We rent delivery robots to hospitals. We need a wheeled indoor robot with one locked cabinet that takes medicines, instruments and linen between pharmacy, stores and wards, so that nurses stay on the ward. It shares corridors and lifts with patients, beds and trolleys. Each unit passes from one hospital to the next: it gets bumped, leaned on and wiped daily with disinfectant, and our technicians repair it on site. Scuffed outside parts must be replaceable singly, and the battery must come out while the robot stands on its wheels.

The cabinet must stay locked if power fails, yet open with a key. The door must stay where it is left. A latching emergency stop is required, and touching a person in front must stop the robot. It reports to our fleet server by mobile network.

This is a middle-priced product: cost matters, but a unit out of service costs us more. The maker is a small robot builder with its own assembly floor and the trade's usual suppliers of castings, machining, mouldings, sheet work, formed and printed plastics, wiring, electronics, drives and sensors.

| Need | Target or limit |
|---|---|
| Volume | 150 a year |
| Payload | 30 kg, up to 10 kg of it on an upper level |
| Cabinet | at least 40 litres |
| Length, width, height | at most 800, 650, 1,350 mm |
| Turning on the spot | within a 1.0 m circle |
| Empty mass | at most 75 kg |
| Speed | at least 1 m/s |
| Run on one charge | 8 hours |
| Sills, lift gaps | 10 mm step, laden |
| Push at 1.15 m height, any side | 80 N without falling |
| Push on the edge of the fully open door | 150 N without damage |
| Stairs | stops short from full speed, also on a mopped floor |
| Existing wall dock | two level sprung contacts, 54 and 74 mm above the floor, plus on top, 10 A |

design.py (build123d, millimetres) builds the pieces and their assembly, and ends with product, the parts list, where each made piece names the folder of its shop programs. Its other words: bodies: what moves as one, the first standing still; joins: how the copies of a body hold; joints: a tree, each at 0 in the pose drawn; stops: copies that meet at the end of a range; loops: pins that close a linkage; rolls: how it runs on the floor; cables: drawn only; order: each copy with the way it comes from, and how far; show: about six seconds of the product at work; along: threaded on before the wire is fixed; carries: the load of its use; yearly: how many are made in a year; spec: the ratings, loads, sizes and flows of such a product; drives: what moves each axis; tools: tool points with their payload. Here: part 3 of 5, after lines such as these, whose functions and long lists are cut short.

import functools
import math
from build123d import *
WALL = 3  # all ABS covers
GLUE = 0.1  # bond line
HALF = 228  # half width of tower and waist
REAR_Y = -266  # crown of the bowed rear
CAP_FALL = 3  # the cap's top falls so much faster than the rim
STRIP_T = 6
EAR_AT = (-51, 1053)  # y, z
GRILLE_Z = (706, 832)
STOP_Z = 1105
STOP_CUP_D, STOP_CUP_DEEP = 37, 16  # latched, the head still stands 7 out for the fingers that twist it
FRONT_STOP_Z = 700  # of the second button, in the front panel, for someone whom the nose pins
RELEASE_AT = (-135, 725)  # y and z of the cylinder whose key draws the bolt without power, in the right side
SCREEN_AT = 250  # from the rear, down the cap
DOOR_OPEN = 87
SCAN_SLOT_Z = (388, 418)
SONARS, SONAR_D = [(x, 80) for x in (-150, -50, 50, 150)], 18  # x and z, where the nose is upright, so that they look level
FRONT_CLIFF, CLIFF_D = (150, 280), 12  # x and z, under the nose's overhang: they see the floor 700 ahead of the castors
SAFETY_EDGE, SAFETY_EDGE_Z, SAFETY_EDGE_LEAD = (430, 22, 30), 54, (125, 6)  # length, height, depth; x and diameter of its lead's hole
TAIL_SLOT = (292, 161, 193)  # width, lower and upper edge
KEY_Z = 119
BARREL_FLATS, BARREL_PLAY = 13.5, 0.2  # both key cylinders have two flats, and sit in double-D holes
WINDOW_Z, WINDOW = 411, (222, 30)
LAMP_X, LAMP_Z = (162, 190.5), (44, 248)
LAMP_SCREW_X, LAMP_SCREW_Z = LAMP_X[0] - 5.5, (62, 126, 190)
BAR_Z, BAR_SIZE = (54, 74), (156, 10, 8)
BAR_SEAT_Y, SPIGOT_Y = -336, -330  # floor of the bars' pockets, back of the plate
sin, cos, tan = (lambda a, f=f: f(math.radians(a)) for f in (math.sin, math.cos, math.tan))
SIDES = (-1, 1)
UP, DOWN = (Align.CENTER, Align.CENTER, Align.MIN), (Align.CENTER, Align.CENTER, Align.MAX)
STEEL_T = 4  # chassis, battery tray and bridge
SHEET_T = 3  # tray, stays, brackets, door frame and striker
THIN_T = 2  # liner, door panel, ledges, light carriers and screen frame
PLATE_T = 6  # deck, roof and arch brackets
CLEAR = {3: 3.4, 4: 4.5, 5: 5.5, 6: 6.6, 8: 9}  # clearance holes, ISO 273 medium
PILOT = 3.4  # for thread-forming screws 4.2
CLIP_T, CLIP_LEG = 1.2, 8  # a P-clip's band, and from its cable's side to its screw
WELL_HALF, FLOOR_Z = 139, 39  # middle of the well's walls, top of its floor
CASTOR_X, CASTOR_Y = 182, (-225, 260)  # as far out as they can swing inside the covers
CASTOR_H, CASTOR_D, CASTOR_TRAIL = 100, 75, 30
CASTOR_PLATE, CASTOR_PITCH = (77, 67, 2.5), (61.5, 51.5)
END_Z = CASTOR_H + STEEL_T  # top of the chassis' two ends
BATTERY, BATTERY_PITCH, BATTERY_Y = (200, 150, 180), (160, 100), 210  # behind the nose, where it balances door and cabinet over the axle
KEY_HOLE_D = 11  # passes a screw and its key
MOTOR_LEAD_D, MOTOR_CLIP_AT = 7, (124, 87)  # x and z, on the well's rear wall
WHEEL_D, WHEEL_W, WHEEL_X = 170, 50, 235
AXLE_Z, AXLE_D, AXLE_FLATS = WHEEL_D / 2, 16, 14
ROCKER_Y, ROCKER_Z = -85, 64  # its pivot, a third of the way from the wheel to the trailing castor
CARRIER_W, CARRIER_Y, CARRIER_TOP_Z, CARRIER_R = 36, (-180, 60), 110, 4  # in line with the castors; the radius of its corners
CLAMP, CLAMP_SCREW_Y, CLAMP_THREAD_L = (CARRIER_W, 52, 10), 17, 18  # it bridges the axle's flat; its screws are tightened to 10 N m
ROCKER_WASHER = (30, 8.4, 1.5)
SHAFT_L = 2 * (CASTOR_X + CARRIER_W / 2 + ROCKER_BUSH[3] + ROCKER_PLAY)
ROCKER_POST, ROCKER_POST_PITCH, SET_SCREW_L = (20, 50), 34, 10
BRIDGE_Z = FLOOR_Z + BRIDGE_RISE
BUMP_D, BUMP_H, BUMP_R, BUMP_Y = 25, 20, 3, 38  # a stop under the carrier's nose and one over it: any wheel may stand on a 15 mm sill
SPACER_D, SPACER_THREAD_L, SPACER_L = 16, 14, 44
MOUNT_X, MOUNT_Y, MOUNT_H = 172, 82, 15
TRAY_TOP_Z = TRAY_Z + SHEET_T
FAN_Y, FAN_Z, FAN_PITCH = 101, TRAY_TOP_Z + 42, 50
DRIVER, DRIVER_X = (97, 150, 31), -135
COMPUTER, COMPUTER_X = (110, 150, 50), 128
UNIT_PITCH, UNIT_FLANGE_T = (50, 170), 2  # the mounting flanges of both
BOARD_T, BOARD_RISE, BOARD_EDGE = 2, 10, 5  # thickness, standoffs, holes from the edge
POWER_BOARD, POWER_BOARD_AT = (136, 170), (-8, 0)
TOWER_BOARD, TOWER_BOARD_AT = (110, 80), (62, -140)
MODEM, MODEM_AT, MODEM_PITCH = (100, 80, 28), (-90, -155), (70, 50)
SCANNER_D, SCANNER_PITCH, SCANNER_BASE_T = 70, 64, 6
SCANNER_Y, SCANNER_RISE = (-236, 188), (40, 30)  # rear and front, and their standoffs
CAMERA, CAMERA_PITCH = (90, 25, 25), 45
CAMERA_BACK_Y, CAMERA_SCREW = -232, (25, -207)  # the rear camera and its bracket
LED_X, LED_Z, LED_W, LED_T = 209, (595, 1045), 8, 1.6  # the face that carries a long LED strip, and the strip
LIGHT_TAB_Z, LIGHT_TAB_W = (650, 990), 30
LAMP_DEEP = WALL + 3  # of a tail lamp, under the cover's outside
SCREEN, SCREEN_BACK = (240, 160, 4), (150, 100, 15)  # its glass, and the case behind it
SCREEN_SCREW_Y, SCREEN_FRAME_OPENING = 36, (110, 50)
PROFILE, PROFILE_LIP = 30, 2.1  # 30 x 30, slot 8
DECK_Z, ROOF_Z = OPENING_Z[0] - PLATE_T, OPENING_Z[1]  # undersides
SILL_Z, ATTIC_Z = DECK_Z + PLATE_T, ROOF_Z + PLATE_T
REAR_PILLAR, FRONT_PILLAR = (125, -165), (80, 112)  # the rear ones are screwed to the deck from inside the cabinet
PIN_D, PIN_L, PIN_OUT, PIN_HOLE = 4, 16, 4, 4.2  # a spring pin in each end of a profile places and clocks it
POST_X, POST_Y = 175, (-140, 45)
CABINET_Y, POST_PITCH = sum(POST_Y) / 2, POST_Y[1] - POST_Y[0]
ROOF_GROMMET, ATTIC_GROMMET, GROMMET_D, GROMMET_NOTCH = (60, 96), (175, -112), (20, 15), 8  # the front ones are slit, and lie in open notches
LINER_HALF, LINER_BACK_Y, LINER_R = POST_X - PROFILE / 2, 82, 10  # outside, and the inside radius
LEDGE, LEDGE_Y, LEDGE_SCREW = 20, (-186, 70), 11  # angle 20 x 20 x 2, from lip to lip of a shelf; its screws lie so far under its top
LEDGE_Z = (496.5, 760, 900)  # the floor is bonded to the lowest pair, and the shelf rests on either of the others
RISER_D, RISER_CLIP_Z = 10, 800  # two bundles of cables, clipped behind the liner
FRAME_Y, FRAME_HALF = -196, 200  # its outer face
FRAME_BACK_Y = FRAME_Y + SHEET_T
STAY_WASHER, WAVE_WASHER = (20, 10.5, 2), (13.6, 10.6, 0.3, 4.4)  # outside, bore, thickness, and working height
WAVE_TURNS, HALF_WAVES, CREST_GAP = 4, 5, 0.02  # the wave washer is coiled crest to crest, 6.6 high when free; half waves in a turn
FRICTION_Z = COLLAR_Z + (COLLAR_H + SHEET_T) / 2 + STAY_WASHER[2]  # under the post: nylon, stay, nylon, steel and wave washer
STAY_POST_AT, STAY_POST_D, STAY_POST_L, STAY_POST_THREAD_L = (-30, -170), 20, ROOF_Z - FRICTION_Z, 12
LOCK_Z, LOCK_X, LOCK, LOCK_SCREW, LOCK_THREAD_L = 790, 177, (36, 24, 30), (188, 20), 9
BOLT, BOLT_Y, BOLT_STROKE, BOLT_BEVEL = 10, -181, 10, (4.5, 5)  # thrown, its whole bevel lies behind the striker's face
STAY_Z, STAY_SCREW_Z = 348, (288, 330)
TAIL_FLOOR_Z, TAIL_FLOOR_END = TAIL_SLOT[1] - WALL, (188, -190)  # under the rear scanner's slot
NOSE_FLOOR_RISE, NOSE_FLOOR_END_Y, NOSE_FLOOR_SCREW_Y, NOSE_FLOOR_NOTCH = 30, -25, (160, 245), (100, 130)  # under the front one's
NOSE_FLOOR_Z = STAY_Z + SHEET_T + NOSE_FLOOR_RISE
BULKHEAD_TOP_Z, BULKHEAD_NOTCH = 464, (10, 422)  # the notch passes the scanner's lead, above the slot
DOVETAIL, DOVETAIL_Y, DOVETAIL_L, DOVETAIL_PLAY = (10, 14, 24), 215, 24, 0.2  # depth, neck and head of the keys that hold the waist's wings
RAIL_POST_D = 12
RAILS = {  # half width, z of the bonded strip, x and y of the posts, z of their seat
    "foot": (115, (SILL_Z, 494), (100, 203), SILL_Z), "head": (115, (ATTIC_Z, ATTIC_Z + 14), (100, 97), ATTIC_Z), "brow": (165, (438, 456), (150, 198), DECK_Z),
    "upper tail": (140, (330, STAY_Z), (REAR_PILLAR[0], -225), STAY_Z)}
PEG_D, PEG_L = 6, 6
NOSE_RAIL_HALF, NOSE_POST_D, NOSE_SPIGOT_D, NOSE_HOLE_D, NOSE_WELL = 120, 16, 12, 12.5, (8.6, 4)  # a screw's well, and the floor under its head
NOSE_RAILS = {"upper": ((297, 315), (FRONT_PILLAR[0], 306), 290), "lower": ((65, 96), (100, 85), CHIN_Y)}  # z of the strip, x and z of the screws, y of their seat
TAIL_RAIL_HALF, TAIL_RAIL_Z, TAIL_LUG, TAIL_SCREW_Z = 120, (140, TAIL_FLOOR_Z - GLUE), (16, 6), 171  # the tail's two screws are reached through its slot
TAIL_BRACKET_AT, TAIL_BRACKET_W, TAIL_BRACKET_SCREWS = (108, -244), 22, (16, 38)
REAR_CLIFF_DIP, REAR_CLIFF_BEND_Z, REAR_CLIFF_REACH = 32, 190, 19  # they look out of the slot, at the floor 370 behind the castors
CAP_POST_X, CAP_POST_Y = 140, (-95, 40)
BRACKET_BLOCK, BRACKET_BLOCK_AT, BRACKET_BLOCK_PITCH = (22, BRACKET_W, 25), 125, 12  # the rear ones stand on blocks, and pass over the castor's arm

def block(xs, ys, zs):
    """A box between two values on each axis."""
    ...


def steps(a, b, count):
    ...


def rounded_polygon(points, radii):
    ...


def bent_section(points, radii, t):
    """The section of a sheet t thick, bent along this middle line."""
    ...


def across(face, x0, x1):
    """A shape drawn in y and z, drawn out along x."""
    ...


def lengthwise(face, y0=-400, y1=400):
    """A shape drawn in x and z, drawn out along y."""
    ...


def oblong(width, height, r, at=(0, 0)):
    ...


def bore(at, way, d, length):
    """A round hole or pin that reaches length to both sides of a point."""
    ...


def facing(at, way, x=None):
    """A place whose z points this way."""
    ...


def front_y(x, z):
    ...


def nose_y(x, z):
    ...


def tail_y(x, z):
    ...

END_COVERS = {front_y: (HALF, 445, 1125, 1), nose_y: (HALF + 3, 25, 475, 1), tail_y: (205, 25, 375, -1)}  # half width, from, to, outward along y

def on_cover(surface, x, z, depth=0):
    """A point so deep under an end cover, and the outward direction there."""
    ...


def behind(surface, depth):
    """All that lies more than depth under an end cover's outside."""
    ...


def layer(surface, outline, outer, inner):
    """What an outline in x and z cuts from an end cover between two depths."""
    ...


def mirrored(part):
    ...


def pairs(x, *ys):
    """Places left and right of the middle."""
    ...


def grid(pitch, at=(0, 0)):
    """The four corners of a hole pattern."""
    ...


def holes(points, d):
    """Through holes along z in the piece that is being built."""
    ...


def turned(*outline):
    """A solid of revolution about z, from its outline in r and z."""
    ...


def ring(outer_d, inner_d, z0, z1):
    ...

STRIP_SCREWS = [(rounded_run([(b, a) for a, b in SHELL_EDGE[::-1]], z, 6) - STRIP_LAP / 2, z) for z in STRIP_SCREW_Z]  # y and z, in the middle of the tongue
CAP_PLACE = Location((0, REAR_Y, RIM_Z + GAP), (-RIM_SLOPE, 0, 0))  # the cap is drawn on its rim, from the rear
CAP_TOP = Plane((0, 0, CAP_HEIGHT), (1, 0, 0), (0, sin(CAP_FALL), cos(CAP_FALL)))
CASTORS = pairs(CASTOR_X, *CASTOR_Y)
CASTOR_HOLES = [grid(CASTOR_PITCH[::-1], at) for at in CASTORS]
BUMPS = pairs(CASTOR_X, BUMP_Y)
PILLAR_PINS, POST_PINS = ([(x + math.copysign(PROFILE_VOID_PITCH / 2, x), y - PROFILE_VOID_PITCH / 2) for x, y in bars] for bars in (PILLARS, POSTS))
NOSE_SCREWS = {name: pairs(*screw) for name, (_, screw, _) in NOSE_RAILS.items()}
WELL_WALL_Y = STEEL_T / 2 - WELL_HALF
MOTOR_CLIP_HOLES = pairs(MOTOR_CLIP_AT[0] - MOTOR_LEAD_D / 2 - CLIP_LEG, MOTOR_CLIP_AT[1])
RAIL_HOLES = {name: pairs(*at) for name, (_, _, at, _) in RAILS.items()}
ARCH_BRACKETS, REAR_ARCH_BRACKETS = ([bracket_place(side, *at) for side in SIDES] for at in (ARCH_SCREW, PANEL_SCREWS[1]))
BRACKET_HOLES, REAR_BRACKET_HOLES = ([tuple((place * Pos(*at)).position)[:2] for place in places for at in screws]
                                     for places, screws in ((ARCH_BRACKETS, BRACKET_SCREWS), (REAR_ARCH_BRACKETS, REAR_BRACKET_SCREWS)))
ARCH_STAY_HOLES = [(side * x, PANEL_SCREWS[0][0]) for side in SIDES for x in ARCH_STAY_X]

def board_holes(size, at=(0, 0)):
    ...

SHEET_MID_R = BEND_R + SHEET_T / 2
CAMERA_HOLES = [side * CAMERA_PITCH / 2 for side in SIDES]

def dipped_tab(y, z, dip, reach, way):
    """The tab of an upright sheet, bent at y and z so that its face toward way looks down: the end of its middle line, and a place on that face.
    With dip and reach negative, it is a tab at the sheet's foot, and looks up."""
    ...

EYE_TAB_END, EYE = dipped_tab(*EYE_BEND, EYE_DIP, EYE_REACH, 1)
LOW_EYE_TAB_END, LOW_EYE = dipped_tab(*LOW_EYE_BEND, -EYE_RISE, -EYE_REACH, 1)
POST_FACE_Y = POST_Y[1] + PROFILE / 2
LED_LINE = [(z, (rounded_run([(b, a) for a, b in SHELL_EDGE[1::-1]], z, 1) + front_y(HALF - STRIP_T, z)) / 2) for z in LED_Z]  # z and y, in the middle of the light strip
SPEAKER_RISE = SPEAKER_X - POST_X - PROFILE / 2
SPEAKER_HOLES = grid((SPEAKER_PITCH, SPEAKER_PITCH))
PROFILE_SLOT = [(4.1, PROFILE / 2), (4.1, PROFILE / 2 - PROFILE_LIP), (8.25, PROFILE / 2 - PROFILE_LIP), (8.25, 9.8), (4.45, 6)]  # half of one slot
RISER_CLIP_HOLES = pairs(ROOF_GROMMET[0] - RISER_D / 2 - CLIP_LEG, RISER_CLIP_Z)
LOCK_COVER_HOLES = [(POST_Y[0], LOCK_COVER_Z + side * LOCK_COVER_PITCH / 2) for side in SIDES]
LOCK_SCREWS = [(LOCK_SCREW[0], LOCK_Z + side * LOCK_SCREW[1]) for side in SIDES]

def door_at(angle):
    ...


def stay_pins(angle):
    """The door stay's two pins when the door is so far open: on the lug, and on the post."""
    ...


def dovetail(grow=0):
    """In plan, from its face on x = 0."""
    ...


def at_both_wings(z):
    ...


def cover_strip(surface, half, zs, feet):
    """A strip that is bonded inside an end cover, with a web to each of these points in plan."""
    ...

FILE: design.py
def cover_rail(name, surface, hole_d=PILOT, pegs=0):
    """Such a strip with two upright posts. The posts take screws, or have pegs that point up (1) or down (-1)."""
    half, (z0, z1), _, seat = RAILS[name]
    with BuildPart() as rail:
        add(cover_strip(surface, half, (z0, z1), RAIL_HOLES[name]))
        with Locations([(x, y, min(z0, seat)) for x, y in RAIL_HOLES[name]]):
            Cylinder(RAIL_POST_D / 2, max(z1, seat) - min(z0, seat), align=UP)
        add(behind(surface, WALL + GLUE), mode=Mode.INTERSECT)
        if pegs:
            with Locations([facing((px, py, seat), (0, 0, pegs)) for px, py in RAIL_HOLES[name]]):
                add(turned((0, 0), (PEG_D / 2, 0), (PEG_D / 2, PEG_L - 1), (PEG_D / 2 - 0.6, PEG_L), (0, PEG_L)))
        else:
            add([bore((px, py, seat), (0, 0, 1), hole_d, 18) for px, py in RAIL_HOLES[name]], mode=Mode.SUBTRACT)
    return rail.part


def nose_rail(name):
    """Two posts reach from their seats into the nose's holes, which place the rail. The screws lie sunk in them."""
    zs, _, seat = NOSE_RAILS[name]
    rods = lambda d, y: [Solid.make_cylinder(d / 2, 80, Plane((x, y, z), z_dir=(0, 1, 0))) for x, z in NOSE_SCREWS[name]]
    with BuildPart() as rail:
        add(cover_strip(nose_y, NOSE_RAIL_HALF, zs, []))
        for d, depth in ((NOSE_POST_D, WALL + GLUE), (NOSE_SPIGOT_D, 0)):
            add([rod & behind(nose_y, depth) for rod in rods(d, seat)])
        add(rods(CLEAR[4], seat) + rods(NOSE_WELL[0], seat + NOSE_WELL[1]), mode=Mode.SUBTRACT)
        add([bore(*on_cover(nose_y, x, z), SONAR_D + 4, 10) for x, z in SONARS], mode=Mode.SUBTRACT)
    return rail.part


def make_foot_rail():
    return cover_rail("foot", front_y, pegs=-1)


def make_head_rail():
    return cover_rail("head", front_y, CLEAR[4])


def make_brow_rail():
    return cover_rail("brow", nose_y)


def make_upper_nose_rail():
    return nose_rail("upper")


def make_lower_nose_rail():
    return nose_rail("lower")


def make_upper_tail_rail():
    return cover_rail("upper tail", tail_y, pegs=1)


def make_lower_tail_rail():
    """Its two lugs rise through the tail floor, and lie against the tail brackets."""
    (x, y), (wide, thick) = TAIL_BRACKET_AT, TAIL_LUG
    with BuildPart() as rail:
        add(cover_strip(tail_y, TAIL_RAIL_HALF, TAIL_RAIL_Z, pairs(x, y - thick / 2)))
        with BuildSketch(Plane.XZ.offset(-y)):
            with Locations(pairs(x, TAIL_RAIL_Z[0])):
                Rectangle(wide, TAIL_SCREW_Z - TAIL_RAIL_Z[0], align=(Align.CENTER, Align.MIN))
            with Locations(pairs(x, TAIL_SCREW_Z)):
                Circle(wide / 2)
                Circle(CLEAR[4] / 2, mode=Mode.SUBTRACT)
        extrude(amount=thick)
    return rail.part


TAIL_BRACKET_BEND = (TAIL_BRACKET_AT[1] + SHEET_T / 2, REAR_CLIFF_BEND_Z)
TAIL_TAB_END, REAR_CLIFF = dipped_tab(*TAIL_BRACKET_BEND, REAR_CLIFF_DIP, REAR_CLIFF_REACH, -1)
TAIL_BRACKET_LINE = ([(y, END_Z + SHEET_T / 2) for y in (TAIL_BRACKET_AT[1] + TAIL_BRACKET_SCREWS[1] + 8, TAIL_BRACKET_BEND[0])] + [TAIL_BRACKET_BEND, TAIL_TAB_END], [SHEET_MID_R] * 2)

def make_tail_bracket():
    """Stands on the chassis, takes one of the tail's screws, and holds a cliff sensor above the scanner's beam."""
    with BuildPart() as bracket:
        extrude(Plane.YZ * bent_section(*TAIL_BRACKET_LINE, SHEET_T), TAIL_BRACKET_W / 2, both=True)
        add(holes([(0, TAIL_BRACKET_AT[1] + y) for y in TAIL_BRACKET_SCREWS], CLEAR[4]), mode=Mode.SUBTRACT)
        add(bore((0, TAIL_BRACKET_AT[1], TAIL_SCREW_Z), (0, 1, 0), 4, 5), mode=Mode.SUBTRACT)  # M4
        with Locations(REAR_CLIFF):
            Cylinder(CLIFF_D / 2, SHEET_T, align=DOWN, mode=Mode.SUBTRACT)
    return bracket.part


NOSE_REACH, NOSE_STAY_SCREW_Z = NOSE_RAILS["upper"][2] - FRONT_PILLAR[1] - PROFILE / 2, NOSE_RAILS["upper"][1][1]
NOSE_STAY_THREADS = [(0, y - FRONT_PILLAR[1] - PROFILE / 2) for y in NOSE_FLOOR_SCREW_Y]
NOSE_FLOOR_HOLES = pairs(FRONT_PILLAR[0], *NOSE_FLOOR_SCREW_Y)
TAIL_REACH = REAR_PILLAR[1] - RAILS["upper tail"][2][1] - PROFILE / 2


STAY_LEG = [(SHEET_T / 2, STAY_Z + SHEET_T / 2), (SHEET_T / 2, STAY_SCREW_Z[0] - 10)]
NOSE_STAY_LINE = ([(NOSE_REACH - SHEET_T / 2, z) for z in (NOSE_STAY_SCREW_Z - 8, STAY_LEG[0][1])] + STAY_LEG, [SHEET_MID_R] * 2)
TAIL_STAY_LINE = ([(TAIL_REACH + 8, STAY_LEG[0][1])] + STAY_LEG, [SHEET_MID_R])


def cover_stay(line, cuts):
    """Reaches from a pillar's face, at y = 0, to the upper rail of an end cover."""
    with BuildPart() as stay:
        extrude(Plane.YZ * bent_section(*line, SHEET_T), PROFILE / 2, both=True)
        add(cuts + [bore((0, 0, z), (0, 1, 0), CLEAR[5], 5) for z in STAY_SCREW_Z], mode=Mode.SUBTRACT)
    return stay.part


def make_nose_stay():
    """Its front flange has an M4 for the nose, and a hole for the key of its own upper screw."""
    flange = [bore((0, NOSE_REACH, z), (0, 1, 0), d, 5) for z, d in ((NOSE_STAY_SCREW_Z, 4), (STAY_SCREW_Z[1], KEY_HOLE_D))]
    return cover_stay(NOSE_STAY_LINE, flange + holes(NOSE_STAY_THREADS, 3))


def make_tail_stay():
    """Forked: the tail's peg slides into its slot."""
    wide = CLEAR[PEG_D]
    return cover_stay(TAIL_STAY_LINE, holes([(0, TAIL_REACH)], wide) + [block((-wide / 2, wide / 2), (TAIL_REACH, TAIL_REACH + 10), (0, DECK_Z))])


def inner_edge(surface, half, z):
    """Points just inside an end cover at this height, from left to right."""
    way, points = END_COVERS[surface][3], []
    for x in (half * sin(a) / sin(60) for a in steps(-60, 60, 21)):
        points.append((x, surface(x, z) - way * (WALL + 1) / abs(on_cover(surface, x, z)[1].Y)))
    return points


def make_nose_floor():
    """Closes the base under the front scanner; pillars and cables rise behind it."""
    edge, (notch_x, notch_y) = inner_edge(nose_y, HALF - WALL - 1, SCAN_SLOT_Z[0]), NOSE_FLOOR_NOTCH
    back = [edge[-1], (edge[-1][0], NOSE_FLOOR_END_Y), (notch_x, notch_y)]
    with BuildPart() as floor:
        with BuildSketch(Plane.XY.offset(NOSE_FLOOR_Z)):
            with BuildLine():
                Spline(edge)
                FilletPolyline(*back, *[(-x, y) for x, y in back[::-1]], radius=2)
            make_face()
            with Locations(NOSE_FLOOR_HOLES):
                Circle(CLEAR[3] / 2, mode=Mode.SUBTRACT)
        extrude(amount=WALL, dir=(0, 0, 1))
        for place in at_both_wings(NOSE_FLOOR_Z):
            extrude(dovetail(DOVETAIL_PLAY).moved(place), WALL, dir=(0, 0, 1), mode=Mode.SUBTRACT)
    return floor.part


BULKHEAD_HALF = [(HALF - WALL - 2, NOSE_FLOOR_END_Y + 7), (NOSE_FLOOR_NOTCH[0] + 2, NOSE_FLOOR_NOTCH[1] + 4)]
BULKHEAD_LINE = (BULKHEAD_HALF + [(-x, y) for x, y in BULKHEAD_HALF[::-1]], [12] * 2)


def make_bulkhead():
    """Stands bonded on the nose floor's rear edge: what comes in by the scanner's slot stays off the electronics."""
    foot, (wide, low) = NOSE_FLOOR_Z + WALL + GLUE, BULKHEAD_NOTCH
    with BuildPart() as wall:
        extrude(bent_section(*BULKHEAD_LINE, WALL).moved(Pos(0, 0, foot)), BULKHEAD_TOP_Z - foot, dir=(0, 0, 1))
        add(lengthwise(oblong(wide, 2 * (BULKHEAD_TOP_Z - low), 4, (0, BULKHEAD_TOP_Z))), mode=Mode.SUBTRACT)
    return wall.part


def make_tail_floor():
    """Closes the base round the rear scanner, and steps back behind the lamps."""
    edge, (end_x, end_y) = inner_edge(tail_y, TAIL_SLOT[0] / 2 + 3, TAIL_SLOT[1]), TAIL_FLOOR_END
    x, y = edge[-1]
    front = [(x, y), (x, y + 8), (end_x, tail_y(end_x, TAIL_SLOT[1]) + 12), (end_x, end_y)]
    with BuildPart() as floor:
        with BuildSketch(Plane.XY.offset(TAIL_FLOOR_Z)):
            with BuildLine():
                Spline(edge)
                Polyline(*front, *[(-x, y) for x, y in front[::-1]])
            make_face()
            with Locations((0, end_y)):
                SlotCenterToCenter(2 * (end_y - SCANNER_Y[0]), SCANNER_D + 2, rotation=90, mode=Mode.SUBTRACT)
            with Locations(pairs(TAIL_BRACKET_AT[0], end_y)):
                RectangleRounded(TAIL_BRACKET_W + 2, 2 * (end_y - TAIL_BRACKET_AT[1] + TAIL_LUG[1] + 1), 2, mode=Mode.SUBTRACT)
        extrude(amount=WALL, dir=(0, 0, 1))
    return floor.part


CAP_CEILING = Plane(CAP_PLACE * CAP_TOP.offset(-WALL - GLUE).location)
SCREEN_PLACE = CAP_CEILING.location * Pos(0, SCREEN_AT / cos(CAP_FALL))
SCREEN_SCREWS = pairs(CAP_POST_X, -SCREEN_SCREW_Y, SCREEN_SCREW_Y)


def cap_post(y, boss_y):
    """Stands on the roof; its slanted flange is bonded under the cap, and a boss on a web takes the screen's frame."""
    ceiling = Plane(SCREEN_PLACE.position - Vector(0, y, ATTIC_Z), (1, 0, 0), CAP_CEILING.z_dir)
    head = ceiling.to_local_coords(ceiling.intersect(Axis.Z))
    with BuildPart() as post:
        Cylinder(15, 130, align=UP)
        split(bisect_by=ceiling.offset(-3), keep=Keep.TOP)
        Cylinder(7, 130, align=UP)
        split(bisect_by=ceiling, keep=Keep.BOTTOM)
        with BuildSketch(ceiling):
            SlotArc(Edge.make_line((0, head.Y), (0, boss_y)), 4)
            with Locations((0, boss_y)):
                Circle(4.5)
        extrude(amount=-SCREEN_BACK[2])
        with Locations(ceiling.location * Pos(0, boss_y, -SCREEN_BACK[2])):
            Cylinder(2.3 / 2, 13, align=UP, mode=Mode.SUBTRACT)
        Cylinder(PILOT / 2, 14, align=UP, mode=Mode.SUBTRACT)
    return post.part


def make_rear_cap_post():
    return cap_post(CAP_POST_Y[0], -SCREEN_SCREW_Y)


def make_front_cap_post():
    return cap_post(CAP_POST_Y[1], SCREEN_SCREW_Y)


def make_screen_frame():
    """Bears on the screen's case and holds its glass against the cap; the tape there only seals."""
    with BuildPart() as frame:
        with BuildSketch():
            RectangleRounded(2 * CAP_POST_X + 12, 2 * SCREEN_SCREW_Y + 12, 6)
            RectangleRounded(*SCREEN_FRAME_OPENING, 8, mode=Mode.SUBTRACT)
            with Locations(SCREEN_SCREWS):
                Circle(CLEAR[3] / 2, mode=Mode.SUBTRACT)
        extrude(amount=THIN_T)
    return frame.part


# ================================================================ Standard parts

CAP_HEADS = {3: (5.5, 3, 2.5), 4: (7, 4, 3), 6: (10, 6, 5)}  # ISO 4762: diameter, height, key
BUTTON_HEADS = {3: (5.7, 1.65, 2), 4: (7.6, 2.2, 2.5), 5: (9.5, 2.75, 3), 6: (10.5, 3.3, 4), 8: (14, 4.4, 5)}  # ISO 7380
PAN_HEADS = {2.9: (5.5, 2.4), 4.2: (8, 3.5)}
NUTS = {4: (7, 3.2, 1.8), 8: (13, 6.8, 2.4)}  # ISO 10511 for M4, ISO 7040 for M8: across flats, height of hexagon and of collar
WASHERS = {3: (7, 3.2, 0.5), 4: (9, 4.3, 0.8), 6: (12, 6.4, 1.6), 10: STAY_WASHER}  # ISO 7089
BUSH_OVERSIZE = 0.04  # bushes are sold so, and take their size from an H7 bore


def hexagon(flats, z0, z1):
    corners = [(flats / 2 / cos(30) * cos(a), flats / 2 / cos(30) * sin(a), z0) for a in range(30, 390, 60)]
    return Solid.extrude(Face(Wire.make_polygon(corners)), (0, 0, z1 - z0))


def screw_body(d, length, head, key, top):
    with BuildPart() as screw:
        add(turned((0, -length), (0.39 * d, -length), (d / 2, 0.11 * d - length), *head, (0, top)))
        add(hexagon(key, top - 0.4 * d, top), mode=Mode.SUBTRACT)
    return screw.part


@functools.cache
def cap_screw(d, length):
    across_head, high, key = CAP_HEADS[d]
    return screw_body(d, length, [(d / 2, 0), (across_head / 2, 0), (across_head / 2, 0.9 * high), (0.45 * across_head, high)], key, high)


@functools.cache
def button_screw(d, length):
    across_head, high, key = BUTTON_HEADS[d]
    r = across_head / 2
    return screw_body(d, length, [(d / 2, 0), (r, 0), (r, 0.15 * high), (0.88 * r, 0.45 * high), (0.68 * r, 0.78 * high), (0.46 * r, high)], key, high)


@functools.cache
def tapping_screw(d, length):
    across_head, high = PAN_HEADS[d]
    with BuildPart() as screw:
        add(turned((0, -length), (0.1 * d, -length), (d / 2, 0.8 * d - length), (d / 2, 0), (across_head / 2, 0), (across_head / 2, 0.58 * high), (0.33 * across_head, high), (0, high)))
        with Locations((0, 0, high)):
            for turn in (0, 90):
                Box(d, 0.22 * d, high, rotation=(0, 0, turn), mode=Mode.SUBTRACT)
    return screw.part


def make_arch_screw():
    return screw_body(3, 8, [(1.5, -1.86), (3.36, 0)], 2, 0)  # ISO 10642 M3


@functools.cache
def lock_nut(d):
    flats, high, collar = NUTS[d]
    with BuildPart() as piece:
        add(hexagon(flats, 0, high))
        add(turned((0, high), (0.47 * flats, high), (0.4 * flats, high + collar), (0, high + collar)))  # holds the nylon ring
        Hole(d / 2)
    return piece.part


@functools.cache
def washer(d):
    outer, inner, thick = WASHERS[d]
    with BuildPart() as piece:
        Cylinder(outer / 2, thick, align=UP)
        Hole(inner / 2)
    return piece.part


CLIP_H = 2 * CLIP_T + 0.2  # over both legs


@functools.cache
def p_clip(d):
    """The cable runs along y; the screw is at +x."""
    r, bend, end = (d + CLIP_T) / 2, 1 + CLIP_T / 2, d / 2 + CLIP_LEG + 5
    middle, upper = r + CLIP_T / 2, CLIP_H - CLIP_T / 2
    fall = math.degrees(math.asin((middle - upper - bend) / (r + bend)))
    with BuildPart() as clip:
        with BuildLine(Plane.XZ) as band:
            Line((end, CLIP_T / 2), (0, CLIP_T / 2))
            CenterArc((0, middle), r, -90, -270 - fall)
            CenterArc(((r + bend) * cos(fall), upper + bend), bend, 180 - fall, 90 + fall)
            Line(((r + bend) * cos(fall), upper), (end, upper))
        with BuildSketch(Plane((end, 0, CLIP_T / 2), (0, 1, 0), (-1, 0, 0))):
            Rectangle(10, CLIP_T)
        sweep(path=band.line)
        with Locations((d / 2 + CLIP_LEG, 0)):
            Hole(4.4 / 2)
        fillet(clip.edges().filter_by(Axis.Z).group_by(Axis.X)[-1], 4)
    return clip.part


TERMINAL_T, BARREL_D, SLEEVE_X = 0.8, 4, (5.5, 16)


@functools.cache
def make_terminal():
    """Crimp ring for M3; the wire leaves along +x."""
    with BuildPart() as terminal:
        with BuildSketch():
            Circle(6.6 / 2)
            Rectangle(SLEEVE_X[0] - 0.2, 3.4, align=(Align.MIN, Align.CENTER))
            Circle(3.2 / 2, mode=Mode.SUBTRACT)
        extrude(amount=TERMINAL_T)
        with Locations(facing((SLEEVE_X[0], 0, BARREL_D / 2), (1, 0, 0))):
            add(ring(BARREL_D, BARREL_D - 2 * TERMINAL_T, -0.8, 4))
    return terminal.part


@functools.cache
def make_terminal_sleeve():
    with BuildPart() as sleeve:
        with Locations(facing((0, 0, BARREL_D / 2), (1, 0, 0))):
            add(ring(4.9, BARREL_D + 0.06, *SLEEVE_X))
    return sleeve.part


@functools.cache
def standoff(length):
    """Male-female, M3, 5.5 across flats."""
    with BuildPart() as piece:
        add(hexagon(5.5, 0, length))
        Cylinder(3 / 2, 6, align=DOWN)
        with Locations((0, 0, length)):
            Cylinder(3 / 2, 6, align=DOWN, mode=Mode.SUBTRACT)
    return piece.part


@functools.cache
def make_slot_nut():
    """For slot 8; the groove runs along x, and the sprung ball at the +x end bears on its floor and keeps the nut from sliding."""
    half = [(3.9, 1.2), (3.9, 0), (6.75, 0), (6.75, -4), (4.35, -6.4)]
    with BuildPart() as piece:
        with BuildSketch(Plane.YZ.offset(-8)):
            Polygon(*half[::-1], *[(-y, z) for y, z in half], align=None)
        extrude(amount=22)
        with Locations((11.6, 0, PROFILE_SLOT[-1][1] - PROFILE / 2 + PROFILE_LIP + 1.75)):
            Sphere(1.75)
        Hole(5 / 2)
    return piece.part


@functools.cache
def make_spring_pin():
    with BuildPart() as pin:
        Cylinder(PIN_D / 2, PIN_L, align=DOWN)
        chamfer(pin.edges().filter_by(GeomType.CIRCLE), 0.4)
        Hole(PIN_D / 2 - 0.8)
        Box(0.5, PIN_D, PIN_L, align=(Align.CENTER, Align.MIN, Align.MAX), mode=Mode.SUBTRACT)
    return pin.part


@functools.cache
def make_set_screw():
    return screw_body(6, SET_SCREW_L, [(3, 0)], 3, 0)  # ISO 4026 M6


@functools.cache
def make_rocker_washer():
    with BuildPart() as piece:
        add(ring(*ROCKER_WASHER[:2], 0, ROCKER_WASHER[2]))
    return piece.part


def make_wave_washer():
    outer, inner, thick, high = WAVE_WASHER
    pitch, span = (high + CREST_GAP) / WAVE_TURNS, 360 // HALF_WAVES
    crest = lambda k: k // HALF_WAVES * pitch + k % 2 * (pitch - thick - CREST_GAP)
    height = lambda k, past: crest(k) + (crest(k + 1) - crest(k)) * sin(90 * past / span) ** 2
    rim = lambda d: Edge.make_spline([(d / 2 * cos(a), d / 2 * sin(a), height(*divmod(a, span))) for a in range(0, 360 * WAVE_TURNS - span + 1, span // 6)])
    with BuildPart() as piece:
        extrude(Face.make_surface_from_curves(rim(inner), rim(outer)), thick, dir=(0, 0, 1))
    return piece.part


@functools.cache
def flanged_bush(bore_d, seat_d, length, flange_d, flange_t=1):
    r, inner_r, end = (seat_d + BUSH_OVERSIZE) / 2, bore_d / 2, flange_t - length
    with BuildPart() as bush:
        add(turned((inner_r, end), (r - 0.25, end), (r, end + 0.55), (r, 0), (flange_d / 2, 0), (flange_d / 2, flange_t), (inner_r + 0.3, flange_t), (inner_r, flange_t - 0.3)))
    return bush.part


@functools.cache
def make_pivot_screw():
    """Shoulder screw 6 x 12, M5, ISO 7379."""
    with BuildPart() as screw:
        add(turned((0, -9.5), (2, -9.5), (2.5, -9), (2.5, -2.4), (1.93, -2.4), (1.93, 0), (2.8, 0), (2.99, 0.2), (2.99, 12), (5, 12), (5, 16.1), (4.6, 16.5), (0, 16.5)))
        add(hexagon(3, 14.1, 16.5), mode=Mode.SUBTRACT)
    return screw.part


@functools.cache
def grommet(hole_d, bore_d):
    r = hole_d / 2
    with BuildPart() as piece:
        add(turned((bore_d / 2, -2), (r - 0.4, -2), (r + 0.7, 0), (r, 0), (r, PLATE_T), (r + 2.5, PLATE_T), (r + 2.5, PLATE_T + 2), (bore_d / 2, PLATE_T + 2)))
    return piece.part


def stud_plate(d, thread, z, way):
    """The steel end of a rubber mount, with its stud 10 long."""
    with BuildPart() as plate:
        add(ring(d - 0.6, 0, z, z - way * 1.5))
        add(ring(thread, 0, z, z + way * 10))
    return plate.part


@functools.cache
def make_mount_foot():
    return stud_plate(15, 4, 0, -1)


@functools.cache
def make_mount_head():
    return stud_plate(15, 4, MOUNT_H, 1)


@functools.cache
def make_mount_rubber():
    with BuildPart() as rubber:
        add(ring(15, 0, 1.5, MOUNT_H - 1.5))
    return rubber.part


@functools.cache
def make_bump_stud():
    return stud_plate(BUMP_D, 6, 0, 1)


@functools.cache
def make_bump_stop():
    with BuildPart() as rubber:
        add(ring(BUMP_D, 0, -BUMP_H, -1.5))
        fillet(rubber.edges().filter_by(GeomType.CIRCLE).sort_by(Axis.Z)[0], BUMP_R)
    return rubber.part


# ================================================================ Bought units

CASTOR_AXLE = (-CASTOR_TRAIL, 0, CASTOR_D / 2 - CASTOR_H)
CASTOR_CROWN_Z = -11.5


@functools.cache
def make_castor_plate():
    with BuildPart() as plate:
        with BuildSketch():
            RectangleRounded(*CASTOR_PLATE[:2], 6)
            with GridLocations(*CASTOR_PITCH, 2, 2):
                Circle(8.2 / 2, mode=Mode.SUBTRACT)
        extrude(amount=-CASTOR_PLATE[2])
        add(turned((0, -2.5), (18, -2.5), (23, -6.55), (5, -6.55), (5, -14.2), (7.4, -14.2), (4.8, -16.6), (0, -16.6)))  # upper race and king pin
    return plate.part


@functools.cache
def make_castor_fork():
    with BuildPart() as fork:
        with BuildSketch(Plane.YZ):
            with Locations((0, CASTOR_CROWN_Z - CASTOR_H)):
                RectangleRounded(37, 2 * CASTOR_H, 6.25)
                RectangleRounded(32, 2 * CASTOR_H - 5, 3.75, mode=Mode.SUBTRACT)
        extrude(amount=CASTOR_D, both=True)
        side_view = rounded_polygon([(25, CASTOR_CROWN_Z), (-25, CASTOR_CROWN_Z), (-48, -86), (25, -20)], [0, 0, 9, 0])
        add(lengthwise(side_view), mode=Mode.INTERSECT)
        add(turned((0, CASTOR_CROWN_Z), (25, CASTOR_CROWN_Z), (23, -7), (0, -7)))  # lower race
        Hole(5.1)
        with Locations(Location(CASTOR_AXLE, (90, 0, 0))):
            Cylinder(4, 50)
            add([hexagon(12.8, side * 18.5, side * 23.7) for side in SIDES])
    return fork.part


@functools.cache
def make_castor_wheel():
    with BuildPart() as wheel:
        with Locations(Location(CASTOR_AXLE, (90, 0, 0))):
            Cylinder(CASTOR_D / 2, 25)
            fillet(wheel.edges().filter_by(GeomType.CIRCLE), 4)
            add([ring(50, 18, side * 5, side * 13) for side in SIDES], mode=Mode.SUBTRACT)
            Cylinder(9, 31.6)
            Hole(4.1)
    return wheel.part


# The hub motor lies about its wheel's centre, z outward along the axle, its flats facing y.
RIM_D, CASE_BORE, AIR_GAP_D = 140, 132, 126
BEARING_Z = (-24, 10)  # two 6003-2RS, 17 x 35 x 10
AXLE_END_Z, AXLE_SHOULDER_Z = -75, CASTOR_X + CARRIER_W / 2 - WHEEL_X
STATOR_TEETH, ROTOR_POLES = 27, 30


@functools.cache
def make_motor_axle():
    with BuildPart() as axle:
        add(turned((4, AXLE_END_Z), (AXLE_D / 2 - 0.8, AXLE_END_Z), (AXLE_D / 2, AXLE_END_Z + 0.8), (AXLE_D / 2, AXLE_SHOULDER_Z), (11, AXLE_SHOULDER_Z), (11, BEARING_Z[0]),
                   (8.5, BEARING_Z[0]), (8.5, BEARING_Z[1] + 10), (0, BEARING_Z[1] + 10), (0, -10), (4, -10)))  # hollow for the lead
        add([block((-AXLE_D, AXLE_D), (side * AXLE_FLATS / 2, side * AXLE_D), (AXLE_END_Z, AXLE_SHOULDER_Z)) for side in SIDES], mode=Mode.SUBTRACT)
    return axle.part


@functools.cache
def make_motor_stator():
    with BuildPart() as stator:
        with BuildSketch():
            Circle(44)
            with PolarLocations(52, STATOR_TEETH):
                Rectangle(18, 5)
            with PolarLocations(61.2, STATOR_TEETH):
                Rectangle(2.2, 11.5)
        extrude(amount=11, both=True)
        add([ring(76, 22.8, side * 3, side * 11) for side in SIDES] + [ring(23, 0, BEARING_Z[1], 11)], mode=Mode.SUBTRACT)
        add(ring(22.8, 0, BEARING_Z[0] + 10, 0))  # spaces the bearings
        Hole(8.5)
    return stator.part


@functools.cache
def make_motor_winding():
    with BuildPart() as winding:
        add(ring(119, 89, -16, 16))
        fillet(winding.edges().filter_by(GeomType.CIRCLE), 4)
        with BuildSketch():
            with PolarLocations(52, STATOR_TEETH):
                Rectangle(18, 5)
        extrude(amount=11, both=True, mode=Mode.SUBTRACT)
    return winding.part


@functools.cache
def make_motor_brake():
    with BuildPart() as brake:
        add(ring(74, 46, 3, 16))  # coil and springs
        add(ring(74, 50, 16, 20.8))  # armature and lining, 0.2 off the case
    return brake.part


@functools.cache
def make_motor_encoder():
    with BuildPart() as encoder:
        add(ring(72, 46, -19, -17.4))
        with PolarLocations(30, 3):
            add(ring(5, 0, -17.4, -3))
    return encoder.part


@functools.cache
def make_motor_case():
    with BuildPart() as case:
        add(turned((CASE_BORE / 2, -25), (RIM_D / 2, -25), (RIM_D / 2, 24), (RIM_D / 2 - 1, 25), (0, 25), (0, 21), (15, 21), (15, 20), (17.5, 20), (17.5, BEARING_Z[1]),
                   (21.5, BEARING_Z[1]), (21.5, 21), (CASE_BORE / 2, 21)))
    return case.part


@functools.cache
def make_motor_cover():
    with BuildPart() as cover:
        add(turned((11.2, -25), (CASE_BORE / 2, -25), (CASE_BORE / 2, -21), (21.5, -21), (21.5, -14), (17.5, -14), (17.5, BEARING_Z[0]), (15, BEARING_Z[0]), (15, -24.3), (11.2, -24.3)))
    return cover.part


@functools.cache
def make_motor_magnets():
    with BuildPart() as magnets:
        add(ring(CASE_BORE, AIR_GAP_D, -11, 11))
        with PolarLocations(AIR_GAP_D / 2, ROTOR_POLES):
            Box(4, 1.5, 22, mode=Mode.SUBTRACT)
    return magnets.part


@functools.cache
def make_tyre():
    with BuildPart() as tyre:
        add(ring(WHEEL_D, RIM_D, -WHEEL_W / 2, WHEEL_W / 2))
        fillet(tyre.edges().filter_by(GeomType.CIRCLE).group_by(SortBy.RADIUS)[-1], 9)
        add([ring(WHEEL_D + 2, WHEEL_D - 4, side * 7, side * 10) for side in SIDES], mode=Mode.SUBTRACT)
    return tyre.part


@functools.cache
def make_bearing_inner():
    with BuildPart() as race:
        add(ring(22.8, 17, 0, 10))
    return race.part


@functools.cache
def make_bearing_outer():
    with BuildPart() as race:
        add(ring(35, 22.86, 0, 10))
    return race.part


BATTERY_SOCKET, BATTERY_BUS_SOCKET = ((-BATTERY[0] / 2 - 8, y, 150) for y in (30, -10))
BATTERY_THREAD_L = 10


def make_battery():
    with BuildPart() as pack:
        Box(*BATTERY, align=UP)
        fillet(pack.edges().filter_by(Axis.Z), 8)
        with Locations(grid(BATTERY_PITCH)):
            Cylinder(6 / 2, BATTERY_THREAD_L, align=UP, mode=Mode.SUBTRACT)  # M6 inserts
        with Locations(BATTERY_SOCKET):
            Box(10, 24, 14, align=(Align.MIN, Align.CENTER, Align.CENTER))  # XT60
        with Locations(BATTERY_BUS_SOCKET):
            Box(10, 12, 8, align=(Align.MIN, Align.CENTER, Align.CENTER))  # CAN: charge left, current, cell voltages and temperature
    return pack.part


SOCKET_Z, SOCKET_OUT = 15, 5
DRIVER_SOCKETS = {"left motor": (-10, -1), "right motor": (12, -1), "supply": (34, -1), "bus": (15, 1)}  # x, and the end that they are on
COMPUTER_SOCKETS = {"supply": (-40, -1), "bus": (-22, -1), "rear scanner": (-4, -1), "rear camera": (14, -1),
                    "low camera": (-40, 1), "front scanner": (-22, 1), "front camera": (-4, 1), "screen": (14, 1), "modem": (32, 1)}


def finned_case(size, sockets, fin):
    """A closed aluminium case with fins on top and sockets at its ends."""
    with BuildPart() as case:
        Box(*size, align=UP)
        with Locations((0, 0, size[2])):
            with GridLocations(9, 0, int(size[0] / 9) - 1, 1):
                Box(6, size[1], 2 * fin, mode=Mode.SUBTRACT)
        with Locations([(x, end * size[1] / 2, SOCKET_Z) for x, end in sockets.values()]):
            Box(15, 2 * SOCKET_OUT, 10)
    return case.part


def flanged(case):
    with BuildPart() as piece:
        with BuildSketch():
            RectangleRounded(*[pitch + 12 for pitch in UNIT_PITCH], 4)
            with Locations(grid(UNIT_PITCH)):
                Circle(CLEAR[3] / 2, mode=Mode.SUBTRACT)
        extrude(amount=UNIT_FLANGE_T)
        add(case)
    return piece.part


def make_driver():
    return flanged(finned_case(DRIVER, DRIVER_SOCKETS, 6))


def make_computer():
    return flanged(finned_case(COMPUTER, COMPUTER_SOCKETS, 12))


MODEM_SOCKETS = {"supply": (25, 1), "network": (0, 1)}


def make_modem():
    with BuildPart() as modem:
        add(finned_case(MODEM, MODEM_SOCKETS, 3))
        with Locations(grid(MODEM_PITCH)):
            Cylinder(4 / 2, 7, align=UP, mode=Mode.SUBTRACT)  # M4
        with Locations(grid((MODEM[0] - 9, MODEM[1] - 16))):
            add(turned((0, MODEM[2]), (4, MODEM[2]), (3, MODEM[2] + 42), (0, MODEM[2] + 44)))  # four stub aerials
    return modem.part


def make_fan_frame():
    with BuildPart() as frame:
        with BuildSketch():
            RectangleRounded(60, 60, 4)
            Circle(57 / 2, mode=Mode.SUBTRACT)
            with GridLocations(FAN_PITCH, FAN_PITCH, 2, 2):
                Circle(4.3 / 2, mode=Mode.SUBTRACT)
        extrude(amount=15)
        with BuildSketch():
            Circle(29 / 2)
            with PolarLocations(21.5, 3, start_angle=-90):
                Rectangle(16, 3.8)
        extrude(amount=2.4)
    return frame.part


def make_fan_rotor():
    with BuildPart() as rotor:
        add(ring(29, 0, 2.8, 14.5))
        with PolarLocations(20.5, 7):
            with Locations(Location((0, 0, 8.6), (40, 0, 0))):
                Box(13, 15, 0.9)
    return rotor.part


SCANNER_SOCKET = (0, 38.5, 12)


@functools.cache
def make_scanner():
    with BuildPart() as scanner:
        with BuildSketch():
            RectangleRounded(77, 77, 6)
            with GridLocations(SCANNER_PITCH, SCANNER_PITCH, 2, 2):
                Circle(CLEAR[3] / 2, mode=Mode.SUBTRACT)
        extrude(amount=SCANNER_BASE_T)
        add(turned((0, 0), (SCANNER_D / 2, 0), (SCANNER_D / 2, 22), (33, 23), (31, 39), (29, 41), (0, 41)))  # the beam leaves 31 above its base
        with Locations(SCANNER_SOCKET):
            Box(14, 8, 12, align=(Align.CENTER, Align.MAX, Align.CENTER))
    return scanner.part


@functools.cache
def make_camera():
    """Looks along z; two M3 holes in its back, and its socket at the +x end."""
    with BuildPart() as camera:
        with BuildSketch():
            SlotOverall(*CAMERA[:2])
        extrude(amount=CAMERA[2])
        with Locations([(x, 0, CAMERA[2]) for x in (-29, -8, 21, 33)]):
            Cylinder(4.5, 2, mode=Mode.SUBTRACT)
        with Locations([(x, 0) for x in CAMERA_HOLES]):
            Cylinder(3 / 2, 7, align=UP, mode=Mode.SUBTRACT)
    return camera.part


SENSOR_L = 22


@functools.cache
def sleeved_sensor(d):
    """Looks along z; its rubber sleeve snaps into a hole in a 3 mm wall."""
    r, barb = d / 2, -WALL - 0.3
    with BuildPart() as sensor:
        add(turned((0, -SENSOR_L), (r - 1, -SENSOR_L), (r, 3 - SENSOR_L), (r, barb - 4), (r + 0.7, barb), (r, barb), (r, 0.1), (r + 2, 0.1), (r + 1.5, 1.6), (r - 1.5, 1.6), (r - 1.5, 1.2), (0, 1.2)))
    return sensor.part


def make_safety_edge():
    """A soft rubber profile along the nose's lower edge; a push anywhere shorts its two strips, which end in 8.2 kilohm. It switches after 4, and gives 20 more."""
    length, high, deep = SAFETY_EDGE
    line = [on_cover(nose_y, length / 2 * sin(a) / sin(60), SAFETY_EDGE_Z) for a in steps(-60, 60, 15)]
    section = rounded_polygon([(-3, -high / 2), (deep, -high / 2), (deep, high / 2), (-3, high / 2)], [0, 9, 9, 0])
    level = lambda out: Vector(out.X, out.Y, 0).normalized()
    with BuildPart() as edge:
        loft([Plane(point, level(out), level(out).cross(Vector(0, 0, 1))) * section for point, out in line])
        add(behind(nose_y, -GLUE), mode=Mode.SUBTRACT)
    return edge.part


@functools.cache
def make_key_barrel():
    """Of the key switch, and of the lock's release."""
    with BuildPart() as switch:
        add(turned((0, -26), (8, -26), (8, 0.05), (9.5, 0.05), (9.5, 1.6), (8.5, 3), (0, 3)))  # M16 x 1
        add([block((side * BARREL_FLATS / 2, side * 9), (-8, 8), (-26, 0.05)) for side in SIDES], mode=Mode.SUBTRACT)
        with Locations((0, 0, 3)):
            Box(1.8, 8, 12, mode=Mode.SUBTRACT)
    return switch.part


@functools.cache
def make_key_nut():
    with BuildPart() as piece:
        add(hexagon(19, -WALL - 3.1, -WALL - 0.1))
        Hole(16 / 2)
    return piece.part


STOP_TRAVEL, STOP_TAB_Z, STOP_TABS = 4, -34, grid((8.8, 13.3))


def make_stop_body():
    with BuildPart() as body:
        add(turned((0, -9.5), (8, -9.5), (8, 0), (10, 0), (10, 4), (9, 5), (6.7, 5), (6.7, 0), (0, 0)))
    return body.part


def make_stop_head():
    with BuildPart() as head:
        add(ring(30, 0, 13, 27))
        fillet(head.edges().group_by(Axis.Z)[-1], 3)
        with PolarLocations(16.2, 12):
            Cylinder(2, 27, align=UP, mode=Mode.SUBTRACT)  # flutes for the fingers
        add(ring(13.1, 0, 4.2, 13))
    return head.part


def make_stop_nut():
    with BuildPart() as piece:
        add(ring(20, 16, -6, -2))
    return piece.part


def make_stop_contacts():
    with BuildPart() as contacts:
        add(block((-10, 10), (-10, 10), (-15.5, -9.5)))
        add([block((side * 0.15, side * 8.65), (-8.9, 8.9), (-28, -15.5)) for side in SIDES])
        with Locations((0, 0, STOP_TAB_Z)):
            with Locations(STOP_TABS):
                Box(2.8, 0.5, 6, align=UP)
    return contacts.part


def make_lock_case():
    """Behind the door frame: its motor draws the bolt, and its spring throws it out toward -x."""
    length, deep, high = LOCK
    with BuildPart() as case:
        add(block((LOCK_X, LOCK_X + length), (FRAME_BACK_Y, FRAME_BACK_Y + deep), (LOCK_Z - high / 2, LOCK_Z + high / 2)))
        add(block((LOCK_X, FRAME_HALF), (FRAME_BACK_Y, FRAME_BACK_Y + 2), (LOCK_Z - LOCK_SCREW[1] - 4, LOCK_Z + LOCK_SCREW[1] + 4)))
        add(across(oblong(BOLT + 0.2, BOLT + 0.2, 0, (BOLT_Y, LOCK_Z)), LOCK_X, LOCK_X + 2 * BOLT_STROKE + 6), mode=Mode.SUBTRACT)
        add([bore((x, FRAME_BACK_Y, z), (0, 1, 0), CLEAR[3], 3) for x, z in LOCK_SCREWS], mode=Mode.SUBTRACT)
    return case.part


def make_lock_bolt():
    tip, front, back = LOCK_X - BOLT_STROKE, BOLT_Y - BOLT / 2, BOLT_Y + BOLT / 2
    with BuildPart() as bolt:
        with BuildSketch(Plane.XY.offset(LOCK_Z)):
            Polygon((tip, back), (tip, front + BOLT_BEVEL[1]), (tip + BOLT_BEVEL[0], front), (LOCK_X + BOLT_STROKE + 6, front), (LOCK_X + BOLT_STROKE + 6, back), align=None)
        extrude(amount=BOLT / 2, both=True)
    return bolt.part


def make_door_contact():
    with BuildPart() as contact:
        Box(14, 28, 8, align=UP)
        fillet(contact.edges().group_by(Axis.Z)[-1], 1.5)
    return contact.part


def make_door_magnet():
    with BuildPart() as magnet:
        Cylinder(5, 3, align=UP)
    return magnet.part


SPEAKER_TAGS = (0, -28, -20)


@functools.cache
def make_speaker_frame():
    with BuildPart() as frame:
        add(turned((0, -33), (21.5, -33), (21.5, -30), (22.5, -30), (22.5, -22), (21.5, -22), (21.5, -19), (25.5, -19), (29.9, 0), (29, 0), (24.8, -18.2), (0, -18.2)))  # basket and magnet
        with BuildSketch():
            RectangleRounded(66, 66, 9)
            Circle(29, mode=Mode.SUBTRACT)
            with Locations(SPEAKER_HOLES):
                Circle(3.6 / 2, mode=Mode.SUBTRACT)
        extrude(amount=0.8)
        add(block((-5, 5), (SPEAKER_TAGS[1], -20), (SPEAKER_TAGS[2] - 0.5, SPEAKER_TAGS[2] + 1.5)))
    return frame.part


@functools.cache
def make_speaker_cone():
    line = [(31.5, 0.8), (28.5, 0.8), (26, 2.6), (23.2, 0.8), (9.6, -15.7), (5, -13.2), (0, -12.3)]
    with BuildPart() as cone:
        add(turned(*line, *[(r, z + 0.5) for r, z in line[::-1]]))
    return cone.part


SCREEN_SOCKETS = {"signal": (40, -SCREEN_BACK[1] / 2, -10), "supply": (10, -SCREEN_BACK[1] / 2, -10)}


def make_screen():
    """Its glass lies on z = 0, on a sealing tape under the cap."""
    with BuildPart() as screen:
        Box(*SCREEN, align=DOWN)
        Box(*SCREEN_BACK, align=DOWN)
    return screen.part


@functools.cache
def make_ear_light():
    with BuildPart() as light:
        add(ring(58, 44, 0, 1.6))
        with PolarLocations(25.5, 16):
            Box(5, 5, 3.2, align=UP)
    return light.part

LED_L, LED_SLANT = LED_Z[1] - LED_Z[0], math.degrees(math.atan((LED_LINE[0][1] - LED_LINE[1][1]) / (LED_Z[1] - LED_Z[0])))


@functools.cache
def make_led_strip():
    with BuildPart() as strip:
        Box(LED_T, LED_W, LED_L, align=UP)
    return strip.part


@functools.cache
def make_lamp_strip_left():
    with BuildPart() as strip:
        add(layer(tail_y, oblong(LED_W, LAMP_Z[1] - LAMP_Z[0] - 20, 0, (-sum(LAMP_X) / 2, sum(LAMP_Z) / 2)), LAMP_DEEP - LED_T, LAMP_DEEP))
    return strip.part


def make_lamp_strip_right():
    return mirrored(make_lamp_strip_left())


# ================================================================ Places

X, Y, Z = Vector(1, 0, 0), Vector(0, 1, 0), Vector(0, 0, 1)
HERE = Location()


def up(points, z):
    return [Pos(x, y, z) for x, y in points]


def down(points, z):
    return [facing((x, y, z), -Z, X) for x, y in points]


def forward(points, y):
    """Places given in x and z, that face +y."""
    return [facing((x, y, z), Y, X) for x, z in points]


def backward(points, y):
    return [facing((x, y, z), -Y, X) for x, z in points]


def sideways(x, points, way=1):
    """Places given in y and z, left and right, that face outward (or with way -1 inward); their y points up."""
    return [facing((side * x, y, z), X * side * way, Y * side * way) for side in SIDES for y, z in points]


def both_sides(point, out):
    """A place on the left arch or panel, and its twin on the right."""
    return [facing((-side * point.X, point.Y, point.Z), (-side * out.X, out.Y, out.Z)) for side in SIDES]


DOOR_PLACE = door_at(DOOR_OPEN)
LUG_PIN, POST_PIN = stay_pins(DOOR_OPEN)
DOOR_STAY = facing(LUG_PIN, Z, POST_PIN - LUG_PIN)
FRICTION = facing(Vector(*STAY_POST_AT, FRICTION_Z), -Z, X)
FRICTION_STACK = [FRICTION * Pos(0, 0, k * STAY_WASHER[2] + (SHEET_T if k else 0)) for k in range(4)]  # nylon, nylon, steel, wave
CASTOR_PLACES = [place * Rot(0, 0, 90) for place in up(CASTORS, CASTOR_H)]  # trailing as in forward travel
MOTORS = sideways(WHEEL_X, [(0, AXLE_Z)])
BEARINGS = [motor * Pos(0, 0, z) for motor in MOTORS for z in BEARING_Z]
CARRIERS = pairs(CASTOR_X, 0)
ROCKER_BUSHES = [facing((x + face * CARRIER_W / 2, ROCKER_Y, ROCKER_Z), X * face) for x, _ in CARRIERS for face in SIDES]
SHAFT_ENDS = sideways(SHAFT_L / 2, [(ROCKER_Y, ROCKER_Z)])
CASTOR_NUTS = [place for points, t in zip(CASTOR_HOLES, (PLATE_T, STEEL_T) * 2) for place in up(points, CASTOR_H + t)]
BUMP_STOPS = up(BUMPS, BRIDGE_Z - SPACER_L) + down(BUMPS, FLOOR_Z)
BRACKET_BLOCKS = [place * Pos(-BRACKET_BLOCK_AT, 0, END_Z + BRACKET_BLOCK[2] / 2 - place.position.Z) for place in REAR_ARCH_BRACKETS]
BRACKET_SEATS = up(BRACKET_HOLES, END_Z + PLATE_T) + up(ARCH_STAY_HOLES, BRIDGE_Z + STEEL_T + PLATE_T)
BATTERY_PLACE = Pos(0, BATTERY_Y, END_Z + STEEL_T)
PINS = (down(PILLAR_PINS[:2], END_Z - PIN_OUT) + down(PILLAR_PINS[2:], FLOOR_Z - PIN_OUT) + up(PILLAR_PINS, DECK_Z + PIN_OUT)
        + down(POST_PINS, SILL_Z - PIN_OUT) + up(POST_PINS, ROOF_Z + PIN_OUT))
TAIL_BRACKETS = [Pos(side * TAIL_BRACKET_AT[0], 0) for side in SIDES]
COVER_SCREWS = ([p for name, (_, _, seat) in NOSE_RAILS.items() for p in forward(NOSE_SCREWS[name], seat + NOSE_WELL[1])]
                + backward(pairs(TAIL_BRACKET_AT[0], TAIL_SCREW_Z), TAIL_BRACKET_AT[1] - TAIL_LUG[1]))
MOTOR_CLIPS = [facing((x, WELL_WALL_Y, z), Y, X * -side) for side, (x, z) in zip(SIDES, pairs(*MOTOR_CLIP_AT))]
RISER_CLIPS = [facing((side * ROOF_GROMMET[0], LINER_BACK_Y, RISER_CLIP_Z), Y, X * -side) for side in SIDES]
CLIP_SEATS = forward(MOTOR_CLIP_HOLES, WELL_WALL_Y + CLIP_H) + forward(RISER_CLIP_HOLES, LINER_BACK_Y + CLIP_H)
TERMINAL_SEATS = [facing((0, BAR_SEAT_Y, z), Y, X * -side) for side, z in zip(SIDES, BAR_Z)]
TERMINALS = [seat * Pos(0, 0, WASHERS[3][2]) for seat in TERMINAL_SEATS]
CLAMP_Z = AXLE_Z - AXLE_FLATS / 2 - CLAMP[2]
BOARDS = [Pos(*POWER_BOARD_AT, TRAY_TOP_Z + BOARD_RISE), Pos(*TOWER_BOARD_AT, ATTIC_Z + BOARD_RISE)]
BOARD_HOLES = [board_holes(POWER_BOARD, POWER_BOARD_AT), board_holes(TOWER_BOARD, TOWER_BOARD_AT)]
FAN = forward([(0, FAN_Z)], FAN_Y)[0]
SCANNER_Z = (END_Z + SCANNER_RISE[0], DECK_Z - SCANNER_RISE[1])
SCANNERS = up([(0, SCANNER_Y[0])], SCANNER_Z[0]) + down([(0, SCANNER_Y[1])], SCANNER_Z[1])
CAMERAS = backward([(0, WINDOW_Z)], CAMERA_BACK_Y) + [EYE, LOW_EYE]
NOSE_STAYS = [Pos(x, y + PROFILE / 2) for x, y in pairs(*FRONT_PILLAR)]
TAIL_STAYS = [Pos(x, y - PROFILE / 2) * Rot(0, 0, 180) for x, y in pairs(*REAR_PILLAR)]
STAY_SCREWS = [stay * facing((0, SHEET_T, z), Y, X) for stay in NOSE_STAYS + TAIL_STAYS for z in STAY_SCREW_Z]
LEDGES = [facing((side * (LINER_HALF - THIN_T), sum(LEDGE_Y) / 2, z), -Z, Y * -side) for side in SIDES for z in LEDGE_Z]
LEDGE_SCREWS = sideways(LINER_HALF - 2 * THIN_T, [(y, z - LEDGE_SCREW) for y in POST_Y for z in LEDGE_Z], -1)
LOCK_COVER_SCREWS = sideways(LINER_HALF - 2 * THIN_T, LOCK_COVER_HOLES, -1)[2:]
SPEAKER_BRIDGES = sideways(POST_X + PROFILE / 2, [(CABINET_Y, GRILLE_Z[1])])
SPEAKER_BRIDGE_SCREWS = sideways(POST_X + PROFILE / 2 + SHEET_T, [(y, GRILLE_Z[1]) for y in POST_Y])
SPEAKERS = [bridge * Pos(0, 0, SPEAKER_RISE) for bridge in SPEAKER_BRIDGES]
LIGHT_SCREWS = forward(pairs(POST_X, *LIGHT_TAB_Z), POST_FACE_Y + THIN_T)
SLOT_NUTS = [facing((screw * Pos(0, 0, -clamped - PROFILE_LIP)).position, Plane(screw).z_dir, Z) for screws, clamped in (
    (STAY_SCREWS, SHEET_T), (LEDGE_SCREWS, 2 * THIN_T), (SPEAKER_BRIDGE_SCREWS, SHEET_T), (LOCK_COVER_SCREWS, 2 * THIN_T), (LIGHT_SCREWS, THIN_T)) for screw in screws]
EARS = sideways(HALF, [EAR_AT])
STOPS = backward([(0, STOP_Z)], REAR_Y + STOP_CUP_DEEP) + [facing(*on_cover(front_y, 0, FRONT_STOP_Z, -0.05), X)]
STOP, FRONT_STOP = STOPS
LENS_SCREWS = sideways(HALF, STRIP_SCREWS) + [facing(*on_cover(tail_y, *at, -0.05)) for at in pairs(LAMP_SCREW_X, *LAMP_SCREW_Z)]  # 10 for the light strips, 6 for the tail lamps
LENS_SEATS = [p * Pos(0, 0, -deep) * Rot(180, 0, 0) for p, deep in zip(LENS_SCREWS, [STRIP_T] * 10 + [WALL + 2.6] * 6)]
KEY = facing(*on_cover(tail_y, 0, KEY_Z), X)
RELEASE = sideways(HALF, [RELEASE_AT])[1]
SONAR_PLACES, FRONT_CLIFFS = ([facing(point, out, Z.cross(out)) for point, out in (on_cover(nose_y, x, z) for x, z in places)] for places in (SONARS, pairs(*FRONT_CLIFF)))
CLIFFS = FRONT_CLIFFS + [bracket * REAR_CLIFF for bracket in TAIL_BRACKETS]
SCREEN_FRAME = SCREEN_PLACE * Pos(0, 0, -SCREEN_BACK[2] - THIN_T)
LED_STRIPS = [Location((side * (LED_X + GLUE + LED_T / 2), *LED_LINE[0][::-1]), (LED_SLANT, 0, 0)) for side in SIDES]
